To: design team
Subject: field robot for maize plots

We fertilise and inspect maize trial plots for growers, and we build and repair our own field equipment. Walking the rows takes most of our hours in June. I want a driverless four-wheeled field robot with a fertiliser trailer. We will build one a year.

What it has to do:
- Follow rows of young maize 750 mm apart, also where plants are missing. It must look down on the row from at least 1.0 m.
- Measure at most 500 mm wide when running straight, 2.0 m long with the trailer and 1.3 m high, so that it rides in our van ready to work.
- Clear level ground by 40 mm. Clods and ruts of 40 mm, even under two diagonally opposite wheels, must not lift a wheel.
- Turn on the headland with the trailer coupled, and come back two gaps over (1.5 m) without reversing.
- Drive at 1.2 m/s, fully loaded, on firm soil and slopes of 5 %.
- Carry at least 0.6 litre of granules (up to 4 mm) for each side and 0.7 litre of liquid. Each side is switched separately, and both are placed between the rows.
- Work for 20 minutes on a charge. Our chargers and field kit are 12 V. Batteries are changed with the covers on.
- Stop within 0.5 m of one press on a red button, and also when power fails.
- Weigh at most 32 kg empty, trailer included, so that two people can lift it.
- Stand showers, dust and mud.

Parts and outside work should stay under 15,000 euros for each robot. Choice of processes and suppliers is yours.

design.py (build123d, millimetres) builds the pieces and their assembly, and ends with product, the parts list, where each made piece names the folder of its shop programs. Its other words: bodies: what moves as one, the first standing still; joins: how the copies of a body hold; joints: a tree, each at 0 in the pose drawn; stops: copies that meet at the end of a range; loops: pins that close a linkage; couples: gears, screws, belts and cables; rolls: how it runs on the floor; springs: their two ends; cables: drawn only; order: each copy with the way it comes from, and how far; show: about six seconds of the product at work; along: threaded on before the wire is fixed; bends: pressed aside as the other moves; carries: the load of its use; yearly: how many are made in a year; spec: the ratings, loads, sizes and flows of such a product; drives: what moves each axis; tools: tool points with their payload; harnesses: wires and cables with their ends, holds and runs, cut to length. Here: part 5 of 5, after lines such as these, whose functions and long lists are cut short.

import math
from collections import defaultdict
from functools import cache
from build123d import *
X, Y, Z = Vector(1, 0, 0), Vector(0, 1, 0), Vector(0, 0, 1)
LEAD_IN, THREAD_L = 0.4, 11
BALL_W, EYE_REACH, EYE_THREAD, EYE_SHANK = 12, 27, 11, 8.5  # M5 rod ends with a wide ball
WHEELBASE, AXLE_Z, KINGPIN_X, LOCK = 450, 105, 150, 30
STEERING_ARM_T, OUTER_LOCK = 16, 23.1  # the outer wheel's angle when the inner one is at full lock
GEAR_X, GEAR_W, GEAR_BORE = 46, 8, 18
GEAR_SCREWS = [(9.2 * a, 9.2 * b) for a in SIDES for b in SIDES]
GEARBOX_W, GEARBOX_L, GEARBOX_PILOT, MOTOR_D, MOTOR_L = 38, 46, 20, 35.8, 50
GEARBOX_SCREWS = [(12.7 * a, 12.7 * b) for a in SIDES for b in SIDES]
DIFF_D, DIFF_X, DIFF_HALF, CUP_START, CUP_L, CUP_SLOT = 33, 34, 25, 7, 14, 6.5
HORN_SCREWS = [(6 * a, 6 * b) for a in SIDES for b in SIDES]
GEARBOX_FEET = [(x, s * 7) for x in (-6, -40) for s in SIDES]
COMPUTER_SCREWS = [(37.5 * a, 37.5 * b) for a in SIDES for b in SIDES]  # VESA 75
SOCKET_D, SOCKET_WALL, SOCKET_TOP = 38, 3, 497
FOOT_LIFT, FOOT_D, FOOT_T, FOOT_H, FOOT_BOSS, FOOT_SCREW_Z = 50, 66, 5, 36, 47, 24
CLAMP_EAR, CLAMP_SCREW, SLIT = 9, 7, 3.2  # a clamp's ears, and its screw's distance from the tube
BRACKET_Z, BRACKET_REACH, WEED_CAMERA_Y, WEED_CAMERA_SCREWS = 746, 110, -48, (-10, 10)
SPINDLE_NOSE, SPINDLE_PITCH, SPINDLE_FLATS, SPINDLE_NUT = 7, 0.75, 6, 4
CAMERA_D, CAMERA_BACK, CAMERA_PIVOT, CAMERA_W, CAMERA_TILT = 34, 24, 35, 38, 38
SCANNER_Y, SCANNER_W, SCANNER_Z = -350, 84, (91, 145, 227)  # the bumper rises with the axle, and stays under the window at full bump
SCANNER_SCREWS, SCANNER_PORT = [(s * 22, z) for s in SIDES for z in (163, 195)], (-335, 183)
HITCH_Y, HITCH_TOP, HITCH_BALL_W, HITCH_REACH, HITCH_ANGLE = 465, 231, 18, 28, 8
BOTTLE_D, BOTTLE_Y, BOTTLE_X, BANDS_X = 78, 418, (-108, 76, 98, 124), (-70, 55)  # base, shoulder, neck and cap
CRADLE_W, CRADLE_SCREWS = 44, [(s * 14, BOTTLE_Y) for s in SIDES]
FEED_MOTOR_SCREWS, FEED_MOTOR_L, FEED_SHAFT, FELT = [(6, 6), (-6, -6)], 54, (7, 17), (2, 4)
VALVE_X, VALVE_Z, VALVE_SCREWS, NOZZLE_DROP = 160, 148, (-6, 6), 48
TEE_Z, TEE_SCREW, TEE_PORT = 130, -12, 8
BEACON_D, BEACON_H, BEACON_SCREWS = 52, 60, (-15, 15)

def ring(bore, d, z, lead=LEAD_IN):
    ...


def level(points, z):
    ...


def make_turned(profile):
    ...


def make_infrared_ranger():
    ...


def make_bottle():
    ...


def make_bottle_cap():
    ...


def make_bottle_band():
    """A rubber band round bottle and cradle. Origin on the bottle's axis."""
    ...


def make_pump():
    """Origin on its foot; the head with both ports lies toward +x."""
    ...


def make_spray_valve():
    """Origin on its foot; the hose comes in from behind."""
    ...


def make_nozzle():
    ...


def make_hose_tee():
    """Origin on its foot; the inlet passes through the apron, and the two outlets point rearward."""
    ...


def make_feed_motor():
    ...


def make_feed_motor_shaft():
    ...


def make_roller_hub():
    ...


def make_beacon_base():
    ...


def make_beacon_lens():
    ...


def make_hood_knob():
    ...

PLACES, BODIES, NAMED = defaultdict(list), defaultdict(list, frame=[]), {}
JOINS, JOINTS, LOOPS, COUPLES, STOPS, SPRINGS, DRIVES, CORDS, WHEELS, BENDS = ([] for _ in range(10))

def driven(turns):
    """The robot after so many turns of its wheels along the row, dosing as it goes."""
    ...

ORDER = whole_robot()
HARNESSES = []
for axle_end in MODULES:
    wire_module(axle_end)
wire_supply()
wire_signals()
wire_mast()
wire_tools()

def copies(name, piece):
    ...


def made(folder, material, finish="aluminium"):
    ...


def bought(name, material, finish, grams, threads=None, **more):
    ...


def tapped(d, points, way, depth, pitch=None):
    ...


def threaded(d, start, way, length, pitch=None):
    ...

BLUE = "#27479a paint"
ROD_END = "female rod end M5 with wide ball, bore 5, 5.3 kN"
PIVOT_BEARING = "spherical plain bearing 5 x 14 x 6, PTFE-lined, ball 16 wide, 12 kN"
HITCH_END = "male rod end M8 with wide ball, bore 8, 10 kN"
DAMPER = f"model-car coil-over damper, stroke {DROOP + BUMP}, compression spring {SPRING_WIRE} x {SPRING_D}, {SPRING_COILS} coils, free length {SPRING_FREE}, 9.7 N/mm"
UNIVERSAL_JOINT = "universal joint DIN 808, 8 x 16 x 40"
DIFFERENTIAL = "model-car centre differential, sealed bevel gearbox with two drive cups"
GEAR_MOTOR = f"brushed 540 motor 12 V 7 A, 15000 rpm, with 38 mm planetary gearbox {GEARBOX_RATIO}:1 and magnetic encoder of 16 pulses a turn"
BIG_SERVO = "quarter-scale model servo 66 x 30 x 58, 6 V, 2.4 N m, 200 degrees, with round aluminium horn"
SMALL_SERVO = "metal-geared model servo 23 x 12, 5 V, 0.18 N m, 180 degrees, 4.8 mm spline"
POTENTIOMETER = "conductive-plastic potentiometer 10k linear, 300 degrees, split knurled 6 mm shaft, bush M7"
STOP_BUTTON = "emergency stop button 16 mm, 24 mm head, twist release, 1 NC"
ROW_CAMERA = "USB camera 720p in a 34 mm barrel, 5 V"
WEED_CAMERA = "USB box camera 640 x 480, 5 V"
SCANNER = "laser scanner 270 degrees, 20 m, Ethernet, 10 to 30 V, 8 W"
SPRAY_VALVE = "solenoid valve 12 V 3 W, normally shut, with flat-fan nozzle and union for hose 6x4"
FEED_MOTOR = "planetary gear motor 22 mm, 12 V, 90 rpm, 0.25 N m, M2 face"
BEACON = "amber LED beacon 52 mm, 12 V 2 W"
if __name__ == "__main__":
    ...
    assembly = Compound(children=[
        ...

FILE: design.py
        *copies("Infrared ranger", make_infrared_ranger()),  # Infrared ranger
        *copies("Bottle", make_bottle()),  # Bottle
        *copies("Bottle cap", make_bottle_cap()),  # Bottle cap
        *copies("Bottle band", make_bottle_band()),  # Bottle band
        *copies("Pump", make_pump()),  # Pump
        *copies("Spray valve", make_spray_valve()),  # Spray valve
        *copies("Nozzle", make_nozzle()),  # Nozzle
        *copies("Hose tee", make_hose_tee()),  # Hose tee
        *copies("Feed motor", make_feed_motor()),  # Feed motor
        *copies("Feed motor shaft", make_feed_motor_shaft()),  # Feed motor shaft
        *copies("Roller hub", make_roller_hub()),  # Roller hub
        *copies("Felt ring", make_turned(ring(4, 12.4, FELT, 0.1))),  # Felt ring
        *copies("Beacon", make_beacon_base()),  # Beacon
        *copies("Beacon lens", make_beacon_lens()),  # Beacon lens
        *copies("Hood knob", make_hood_knob()),  # Hood knob
    ])

product = {
    "name": "Four-wheel-steered maize-row robot with fertiliser trailer",
    "yearly": 1,
    "pieces": {
        "Shell": made("shell", "ABS", BLUE),
        "Hood": made("hood", "ABS", BLUE),
        "Module floor": made("module_floor", "aluminium 6061-T6"),
        "Module lid": made("module_lid", "aluminium 6061-T6"),
        "Outer wall": made("outer_wall", "aluminium 6061-T6"),
        "Inner wall": made("inner_wall", "aluminium 6061-T6"),
        "End wall": made("end_wall", "aluminium 6061-T6"),
        "Top rail": made("top_rail", "aluminium 6061-T6"),
        "Clevis": made("clevis", "aluminium 6061-T6"),
        "Bearing block": made("bearing_block", "aluminium 6061-T6"),
        "Motor bulkhead": made("motor_bulkhead", "aluminium 6061-T6"),
        "Servo block": made("servo_block", "aluminium 6061-T6"),
        "Steering pulley": made("steering_pulley", "aluminium 6061-T6"),
        "Wire adjuster": made("wire_adjuster", "aluminium 6061-T6"),
        "Axle housing": made("axle_housing", "aluminium 6061-T6"),
        "Knuckle": made("knuckle", "aluminium 6061-T6"),
        "Steering arm": made("steering_arm", "aluminium 6061-T6"),
        "Wheel hub": made("wheel_hub", "aluminium 6061-T6"),
        "Frame floor": made("frame_floor", "aluminium 6061-T6"),
        "Frame side": made("frame_side", "aluminium 6061-T6"),
        "Cross bar": made("cross_bar", "aluminium 6061-T6"),
        "Wishbone": made("wishbone", "aluminium 6061-T6"),
        "Rocker": made("rocker", "aluminium 6061-T6"),
        "Balancing plate": made("balancing_plate", "aluminium 6061-T6"),
        "Plate post": made("plate_post", "aluminium 6061-T6"),
        "Panel post": made("panel_post", "aluminium 6061-T6"),
        "Hood post": made("hood_post", "aluminium 6061-T6"),
        "Mast foot": made("mast_foot", "aluminium 6061-T6"),
        "Mast socket": made("mast_socket", "aluminium 6061-T6"),
        "Mast": made("mast", "aluminium 6061-T6"),
        "Mast bracket": made("mast_bracket", "aluminium 6061-T6"),
        "Bumper": made("bumper", "aluminium 6061-T6"),
        "Scanner guard": made("scanner_guard", "aluminium 6061-T6"),
        "Drawbar": made("drawbar", "aluminium 6061-T6"),
        "Trailer bearing housing": made("trailer_bearing_housing", "aluminium 6061-T6"),
        "Board tray": made("board_tray", "aluminium 5052-H32"),
        "Side box": made("side_box", "aluminium 5052-H32"),
        "Deck stay": made("deck_stay", "aluminium 5052-H32"),
        "Mirrored deck stay": made("mirrored_deck_stay", "aluminium 5052-H32"),
        "Deck": made("deck", "aluminium 5052-H32"),
        "Camera fork": made("camera_fork", "aluminium 5052-H32"),
        "Scanner bracket": made("scanner_bracket", "aluminium 5052-H32"),
        "Corner arm": made("corner_arm", "aluminium 5052-H32"),
        "Ranger housing": made("ranger_housing", "aluminium 5052-H32"),
        "Hitch bracket": made("hitch_bracket", "aluminium 5052-H32"),
        "Bottle cradle": made("bottle_cradle", "aluminium 5052-H32"),
        "Trailer bed": made("trailer_bed", "aluminium 5052-H32"),
        "Axle hanger": made("axle_hanger", "aluminium 5052-H32"),
        "Apron": made("apron", "aluminium 5052-H32"),
        "Control panel": made("control_panel", "aluminium 5052-H32", "#e4e7ea paint"),
        "Mast clamp": made("mast_clamp", "aluminium 6061-T6", "black anodised"),
        "Wheel": made("wheel", "ABS", "black plastic"),
        "Pan gear": made("pan_gear", "acetal (POM)", "white plastic"),
        "Head lid": made("head_lid", "aluminium 6061-T6", "black anodised"),
        "Track rod": made("track_rod", "stainless steel 304", "stainless steel"),
        "Balance rod": made("balance_rod", "stainless steel 304", "stainless steel"),
        "Locating link": made("locating_link", "stainless steel 304", "stainless steel"),
        "Short half shaft": made("short_half_shaft", "stainless steel 303", "stainless steel"),
        "Long half shaft": made("long_half_shaft", "stainless steel 303", "stainless steel"),
        "Stub axle": made("stub_axle", "alloy steel 42CrMo4", "zinc steel"),
        "Pan spindle": made("pan_spindle", "alloy steel 42CrMo4", "zinc steel"),
        "Axle gear": made("axle_gear", "steel C45", "blackened steel"),
        "Drive pinion": made("drive_pinion", "steel C45", "blackened steel"),
        "Head housing": made("head_housing", "PA12", "#22242a plastic"),
        "Ranger holder": made("ranger_holder", "PA12", "#22242a plastic"),
        "Meter housing": made("meter_housing", "PA12", "grey plastic"),
        "Feed roller": made("feed_roller", "PA12", "white plastic"),
        "Beacon stand": made("beacon_stand", "PA12", "white plastic"),
        "Hopper": made("hopper", "PA12", "#17508c plastic"),
        "Hopper lid": made("hopper_lid", "PA12", "#17508c plastic"),
        "Arch liner": made("arch_liner", "PA12", "grey plastic"),
        "Bearing spacer": made("bearing_spacer", "stainless steel 303", "stainless steel"),
        "Hitch spacer": made("hitch_spacer", "stainless steel 303", "stainless steel"),
        "Potentiometer tether": made("potentiometer_tether", "stainless steel 304", "stainless steel"),
        "Rod wiper": made("rod_wiper", "rubber NBR", "black rubber"),
        "Meter lip": made("meter_lip", "rubber NBR", "black rubber"),
        "Mast collar": made("mast_collar", "rubber NBR", "black rubber"),
        "Amplifier board": made("amplifier_board", "FR4", "green plastic"),
        "Axle board": made("axle_board", "FR4", "green plastic"),
        "Power board": made("power_board", "FR4", "green plastic"),
        "Sensor board": made("sensor_board", "FR4", "green plastic"),
        "Trailer board": made("trailer_board", "FR4", "green plastic"),
        "Button screw M3x6": {"bought": "ISO7380 M3x6", "finish": "stainless steel"},
        "Button screw M3x8": {"bought": "ISO7380 M3x8", "finish": "stainless steel"},
        "Button screw M3x10": {"bought": "ISO7380 M3x10", "finish": "stainless steel"},
        "Button screw M3x16": {"bought": "ISO7380 M3x16", "finish": "stainless steel"},
        "Button screw M4x8": {"bought": "ISO7380 M4x8", "finish": "stainless steel"},
        "Button screw M4x10": {"bought": "ISO7380 M4x10", "finish": "stainless steel"},
        "Button screw M4x12": {"bought": "ISO7380 M4x12", "finish": "stainless steel"},
        "Button screw M4x6": {"bought": "ISO7380 M4x6", "finish": "stainless steel"},
        "Button screw M4x16": {"bought": "ISO7380 M4x16", "finish": "stainless steel"},
        "Button screw M5x12": {"bought": "ISO7380 M5x12", "finish": "stainless steel"},
        "Button screw M8x12": {"bought": "ISO7380 M8x12", "finish": "stainless steel"},
        "Cap screw M2x10": {"bought": "ISO4762 M2x10", "finish": "stainless steel"},
        "Cap screw M3x12": {"bought": "ISO4762 M3x12", "finish": "stainless steel"},
        "Cap screw M4x12": {"bought": "ISO4762 M4x12", "finish": "stainless steel"},
        "Cap screw M4x16": {"bought": "ISO4762 M4x16", "finish": "stainless steel"},
        "Cap screw M4x20": {"bought": "ISO4762 M4x20", "finish": "stainless steel"},
        "Cap screw M5x20": {"bought": "ISO4762 M5x20", "finish": "stainless steel"},
        "Cap screw M5x30": {"bought": "ISO4762 M5x30", "finish": "stainless steel"},
        "Cap screw M8x40": {"bought": "ISO4762 M8x40", "finish": "stainless steel"},
        "Hexagon screw M5x20": {"bought": "ISO4017 M5x20", "finish": "stainless steel"},
        "Set screw M3x5": {"bought": "ISO4026 M3x5", "finish": "stainless steel"},
        "Black screw M3x6": {"bought": "ISO7380 M3x6", "finish": "blackened steel"},
        "Black screw M4x8": {"bought": "ISO7380 M4x8", "finish": "blackened steel"},
        "Black screw M4x12": {"bought": "ISO7380 M4x12", "finish": "blackened steel"},
        "Tapping screw 2.2x9.5": {"bought": "TAPPING 2.2x9.5", "finish": "stainless steel"},
        "Tapping screw 2.9x9.5": {"bought": "TAPPING 2.9x9.5", "finish": "stainless steel"},
        "Tapping screw 2.9x13": {"bought": "TAPPING 2.9x13", "finish": "stainless steel"},
        "Tapping screw 2.9x16": {"bought": "TAPPING 2.9x16", "finish": "stainless steel"},
        "Wheel nut": {"bought": "ISO7040 M8"},
        "Wheel washer": {"bought": "ISO7089 M8"},
        "Hitch nut": {"bought": "ISO7040 M8"},
        "Clinch nut": {"bought": "CLINCH M4"},
        "Board standoff": {"bought": "STANDOFF M3x8"},
        "Bearing 608 inner ring": {"bought": "BEARING 608"},
        "Bearing 608 outer ring": {"bought": "BEARING 608"},
        "Bearing 6901 inner ring": {"bought": "BEARING 6901"},
        "Bearing 6901 outer ring": {"bought": "BEARING 6901"},
        "Pin 3x8": bought("slotted spring pin ISO 8752 3 x 8, heavy duty, 6.32 kN", "spring steel", "oiled spring steel", 0.26, flexible=True),
        "Pin 3x12": bought("slotted spring pin ISO 8752 3 x 12, heavy duty, 6.32 kN", "spring steel", "oiled spring steel", 0.393, flexible=True),
        "Pin 3x16": bought("slotted spring pin ISO 8752 3 x 16, heavy duty, 6.32 kN", "spring steel", "oiled spring steel", 0.528, flexible=True),
        "Pin 3x20": bought("slotted spring pin ISO 8752 3 x 20, heavy duty, 6.32 kN", "spring steel", "oiled spring steel", 0.66, flexible=True),
        "Grommet": bought("push-in rubber grommet for a 25 mm hole, 25 x 19, 3 mm panel", "rubber", "black rubber", 3, flexible=True),
        "Mast grommet": bought("rubber grommet, hole 10, bore 7, bent to the tube", "rubber", "black rubber", 0.7, flexible=True),
        "Buffer": bought("parabolic rubber buffer 30 x 36, steel base tapped M8, 600 N", "rubber", "black rubber", 28, tapped(8, [(0, 0)], Z, THREAD_L)),
        "Mast standoff": bought("hexagon standoff M4 x 50, female", "steel", "zinc steel", 12, tapped(4, [(0, 0)], Z, FOOT_LIFT)),
        "Shoulder screw": bought("shoulder screw 6 x 10, M5, ISO 7379, 12.9", "steel", "blackened steel", 6, threaded(5, (0, 0, 0), -Z, 9.5)),
        "Long shoulder screw": bought("shoulder screw 6 x 12, M5, ISO 7379, 12.9", "steel", "blackened steel", 6.5, threaded(5, (0, 0, 0), -Z, 9.5)),
        "Bush": bought("flanged sintered bush 6 x 10 x 10, flange 14 x 2", "sintered bronze", "bronze", 4.5),
        "Pan bush": bought("flanged sintered bush 8 x 12 x 10, flange 16 x 2", "sintered bronze", "bronze", 5.5),
        "Clamp lever": bought("quick-release cam lever with stud M4 x 16", "aluminium", "black anodised", 10, threaded(4, (CLAMP_EAR, SOCKET_D / 2 + CLAMP_SCREW, 0), -X, 16)),
        "Rod end": bought(ROD_END, "steel", "zinc steel", 12, tapped(5, [(EYE_REACH, 0)], -X, EYE_THREAD)),
        "Rod end ball": bought(ROD_END, "bearing steel", "chrome", 4),
        "Pivot bearing": bought(PIVOT_BEARING, "steel", "steel", 4),
        "Pivot ball": bought(PIVOT_BEARING, "bearing steel", "chrome", 5),
        "Hitch rod end": bought(HITCH_END, "steel", "zinc steel", 32, threaded(8, (HITCH_REACH, 0, 0), X, 16)),
        "Hitch ball": bought(HITCH_END, "bearing steel", "chrome", 15),
        "Damper body": bought(DAMPER, "aluminium", "#30343a paint", 26),
        "Damper rod": bought(DAMPER, "steel", "chrome", 14),
        "Damper spring": bought(DAMPER, "spring steel", "#26282c paint", 18),
        "Damper ball": bought(DAMPER, "bearing steel", "chrome", 4),
        "Inner yoke": bought(UNIVERSAL_JOINT, "steel", "blackened steel", 17),
        "Outer yoke": bought(UNIVERSAL_JOINT, "steel", "blackened steel", 17),
        "Joint cross": bought(UNIVERSAL_JOINT, "steel", "steel", 4),
        "Differential": bought(DIFFERENTIAL, "aluminium", "#30343a paint", 95, tapped(3, level(GEAR_SCREWS, GEAR_X - DIFF_X), -Z, 6)),
        "Differential output": bought(DIFFERENTIAL, "steel", "blackened steel", 22),
        "Gearbox": bought(GEAR_MOTOR, "aluminium", "black paint", 190, tapped(3, [(0, y, z) for y, z in GEARBOX_SCREWS], -X, 10) + tapped(3, level(GEARBOX_FEET, GEARBOX_W / 2), -Z, 7.5)),
        "Gearbox shaft": bought(GEAR_MOTOR, "steel", "steel", 32),
        "Drive motor": bought(GEAR_MOTOR, "steel", "zinc steel", 160),
        "Encoder": bought(GEAR_MOTOR, "PC", "black plastic", 5),
        "Thermistor": bought("surface thermistor NTC 10k with leads, to 150 C", "PET", "#c07820 plastic", 0.3),
        "Steering servo": bought(BIG_SERVO, "PA6-GF30", "black plastic", 149),
        "Steering servo output": bought(BIG_SERVO, "aluminium", "aluminium", 8, tapped(3, level(HORN_SCREWS, 23), -Z, 5)),
        "Pan servo": bought(SMALL_SERVO, "PA6-GF30", "black plastic", 12.7),
        "Pan servo output": bought(SMALL_SERVO, "brass", "brass", 1),
        "Potentiometer": bought(POTENTIOMETER, "steel", "zinc steel", 6.5, threaded(7, (0, 0, 0), Z, 7, 0.75)),
        "Potentiometer shaft": bought(POTENTIOMETER, "aluminium", "aluminium", 1.5),
        "Potentiometer nut": bought("panel nut M7 x 0.75", "brass", "nickel", 0.8, tapped(7, [(0, 0)], Z, 2, 0.75)),
        "Tyre": bought("model-truck tyre 210 mm, chevron lugs, foam-filled, cut to 72 wide", "rubber", "#26241f rubber", 290),
        "Power socket": bought("XT60E panel socket, 30 A", "PA6", "#e0b010 plastic", 7),
        "Serial socket": bought("M8 panel socket, 4 pins, 4 A", "brass", "nickel", 7, threaded(8, (0, 0, 0), -Z, 9, 1)),
        "Serial socket nut": bought("panel nut M8 x 1", "brass", "nickel", 1, tapped(8, [(0, 0)], Z, 2.5, 1)),
        "Battery": bought("lithium polymer battery 3S, 11.1 V, 5 Ah, 30 C, with protection board and thermistor", "lithium polymer", "#24304a plastic", 390),
        "Foam pad": bought("self-adhesive foam rubber strip 28 x 2, cut to 135", "foam", "black rubber", 1),
        "Short strap": bought("hook-and-loop battery strap 20 x 200", "fabric", "black fabric", 4),
        "Long strap": bought("hook-and-loop battery strap 20 x 300", "fabric", "black fabric", 6),
        "Computer": bought("fanless embedded computer 9 to 36 V, 10 W, WLAN, Ethernet, USB, 4 x RS-232", "aluminium", "#2a2c30 paint", 380, tapped(4, COMPUTER_SCREWS, Z, 11)),
        "Stop button": bought(STOP_BUTTON, "PA6", "black plastic", 10, threaded(16, (0, 0, 0), -Z, 12, 1)),
        "Stop button head": bought(STOP_BUTTON, "PA6", "red plastic", 5),
        "Stop button nut": bought("panel nut M16 x 1", "PA6", "grey plastic", 1.5, tapped(16, [(0, 0)], Z, 4, 1)),
        "Push button": bought("sealed push button 12 mm, momentary, 2 A", "PA6", "black plastic", 5, threaded(12, (0, 0, 0), -Z, 12, 0.75)),
        "Main switch": bought("sealed push switch 12 mm, latching, 3 A", "PA6", "black plastic", 5, threaded(12, (0, 0, 0), -Z, 12, 0.75)),
        "Spindle nut": bought("fine-pitch nut M7 x 0.75", "stainless steel 304", "stainless steel", 1.5, tapped(SPINDLE_NOSE, [(0, 0)], Z, SPINDLE_NUT, SPINDLE_PITCH)),
        "Slope label": bought("weatherproof self-adhesive label 60 x 28, printed: SLOPES UP TO 5 % ONLY. CHOCK WHEELS WHEN PARKED", "PET", "#f2c200 plastic", 0.7),
        "Push button nut": bought("panel nut M12 x 0.75", "brass", "nickel", 1.1, tapped(12, [(0, 0)], Z, 3, 0.75)),
        "Row camera": bought(ROW_CAMERA, "aluminium", "#3a3d40 paint", 70, tapped(3, [(CAMERA_W / 2, 0)], -X, 7.5) + tapped(3, [(-CAMERA_W / 2, 0)], X, 7.5)),
        "Row camera hood": bought(ROW_CAMERA, "aluminium", "aluminium", 8),
        "Weed camera": bought(WEED_CAMERA, "ABS", "#3a3d40 plastic", 45, tapped(3, [(x, 0) for x in WEED_CAMERA_SCREWS], Z, 6)),
        "Weed camera lens": bought(WEED_CAMERA, "aluminium", "aluminium", 4),
        "Laser scanner": bought(SCANNER, "aluminium", "#2a8fd0 paint", 950, tapped(4, [(x, SCANNER_W / 2, z) for x, z in SCANNER_SCREWS], -Y, 11)),
        "Scanner window": bought(SCANNER, "PC", "black plastic", 150),
        "Ultrasonic ranger": bought("ultrasonic ranger 40 kHz, I2C, 5 V", "FR4", "aluminium", 11),
        "Infrared ranger": bought("infrared ranger 10 to 80 cm, analogue, 5 V", "ABS", "black plastic", 4),
        "Bottle": bought("bottle 1 litre, neck 32", "HDPE", "white plastic", 55, threaded(32, (0, 0, BOTTLE_X[2]), Z, 18, 3)),
        "Bottle cap": bought("screw cap 32 with one-way air valve, weighted dip tube and union for hose 6x4", "PP", "#1e9be0 plastic", 10, tapped(32, [(0, 0, BOTTLE_X[2] + 1)], Z, 17, 3)),
        "Bottle band": bought("rubber band 8 x 1.5, 150 round, stretched to 265", "rubber", "#a83246 rubber", 3),
        "Pump": bought("diaphragm pump 12 V 6 W, 0.5 l/min, with bypass at 2 bar and unions for hose 6x4", "PP", "#30343a plastic", 95, tapped(4, [(x, 0) for x, _ in CRADLE_SCREWS], -Z, 7.5)),
        "Spray valve": bought(SPRAY_VALVE, "stainless steel 304", "stainless steel", 70, tapped(3, [(0, 0, z) for z in VALVE_SCREWS], Y, 7.5)),
        "Nozzle": bought(SPRAY_VALVE, "acetal (POM)", "white plastic", 4),
        "Hose tee": bought("bulkhead tee block with unions for hose 6x4", "acetal (POM)", "white plastic", 13, tapped(3, [(0, 0, TEE_SCREW)], Y, 7.5)),
        "Feed motor": bought(FEED_MOTOR, "steel", "zinc steel", 85, tapped(2, FEED_MOTOR_SCREWS, -Z, 4.5)),
        "Feed motor shaft": bought(FEED_MOTOR, "steel", "steel", 2),
        "Roller hub": bought("hexagon drive hub 10 x 10 for a 4 mm D shaft, nickel-plated", "brass", "nickel", 6),
        "Felt ring": bought("oiled felt washer 4 x 12.4 x 2", "felt", "grey fabric", 0.1),
        "Beacon": bought(BEACON, "ABS", "black plastic", 45, tapped(3, [(x, 0) for x in BEACON_SCREWS], Z, 7)),
        "Beacon lens": bought(BEACON, "PC", "#e04a08 plastic", 25),
        "Hood knob": bought("low fluted knob 40, stud M4 x 12", "PA6", "black plastic", 14, threaded(4, (0, 0, 0), -Z, 12)),
    },
    "bodies": BODIES,
    "joins": JOINS,
    "joints": JOINTS,
    "loops": LOOPS,
    "couples": COUPLES,
    "stops": STOPS,
    "springs": SPRINGS,
    "bends": BENDS,
    "drives": DRIVES,
    "rolls": {"along": [0, -1, 0], "wheels": WHEELS},
    "tools": [{"on": "Hitch bracket-1", "at": [0, BOTTLE_Y, HITCH_TOP], "payload_kg": 2}],  # the full bottle and the hitch's share of the granules, at one point
    "carries": [{"on": ["Bottle cradle-1"], "newtons": 20}, {"on": ["Hopper-1", "Hopper-2"], "newtons": 20}],
    # Supply rails, each from a 3S pack of 11.1 V and 5 Ah by way of the power board:
    #   FRONT, REAR: one pack each, socket under the deck, 10 A fuse, 30 A changeover relay, axle supply (XT60, AWG16) to that module's amplifier; 7.6 A running, 14 A for two seconds.
    #     In the module, a 2.5 A fuse and the bridge link feed the axle board, which makes 6 V 3 A for the servo and 5 V 0.5 A for itself.
    #   TOOLS: from the rear axle's pack, 3 A fuse, holding relay, to the sensor board, the pump and the trailer cable; 1.8 A.
    #   +12V: logic pack, socket under the deck, 3 A fuse, main switch, to computer (0.9 A), scanner (0.7 A) and sensor board, which makes 5 V 3 A.
    #   The axle boards and the sensor board measure their packs, and the robot halts when one falls to 10.5 V.
    # Drive motors: the amplifier's bridge, by the motor leads. The axle board limits the current that its shunt reports to 14 A, and lowers it as the motor's thermistor passes 80 C. There is no fan.
    # Steering servos, their potentiometers, the encoders and thermistors: the axle board, by their own leads. Each axle board has an RS-232 link to the computer.
    # Pan servo, pump, rangers and buttons: the sensor board, which also carries gyro, compass and tilt sensor. Cameras: USB. Scanner: Ethernet.
    # Feed motors, spray valves and beacon: the trailer board's five low-side switches, by the dosing loom and the beacon lead.
    # Stop button: its closed contact feeds all three relay coils, so that it cuts FRONT, REAR and TOOLS. They stay off until the start button is pressed, and the sensor board tells the computer.
    # Brakes: a dropped relay lays its axle's supply on 0.68 ohm, which the motor feeds through the bridge's diodes: 7 A from 1.4 m/s, and a stop within 0.4 m. This also acts with all power off.
    "cables": CORDS,
    "harnesses": HARNESSES,
    "order": ORDER,
    "show": [
        {"move": driven(1), "seconds": 1.8},
        {"move": {"front left steering": LOCK, "rear right steering": -OUTER_LOCK, "camera pan": 180}, "seconds": 1.2},
        {"move": {"front left steering": -OUTER_LOCK, "rear right steering": LOCK, "camera pan": -60}, "seconds": 1.4},
        {"move": {"front left steering": 0, "rear right steering": 0, "camera pan": 0}, "seconds": 0.6},
        {"move": driven(2), "seconds": 1.5},
    ],
    "spec": {"grams": 28000, "volts": 12},
}
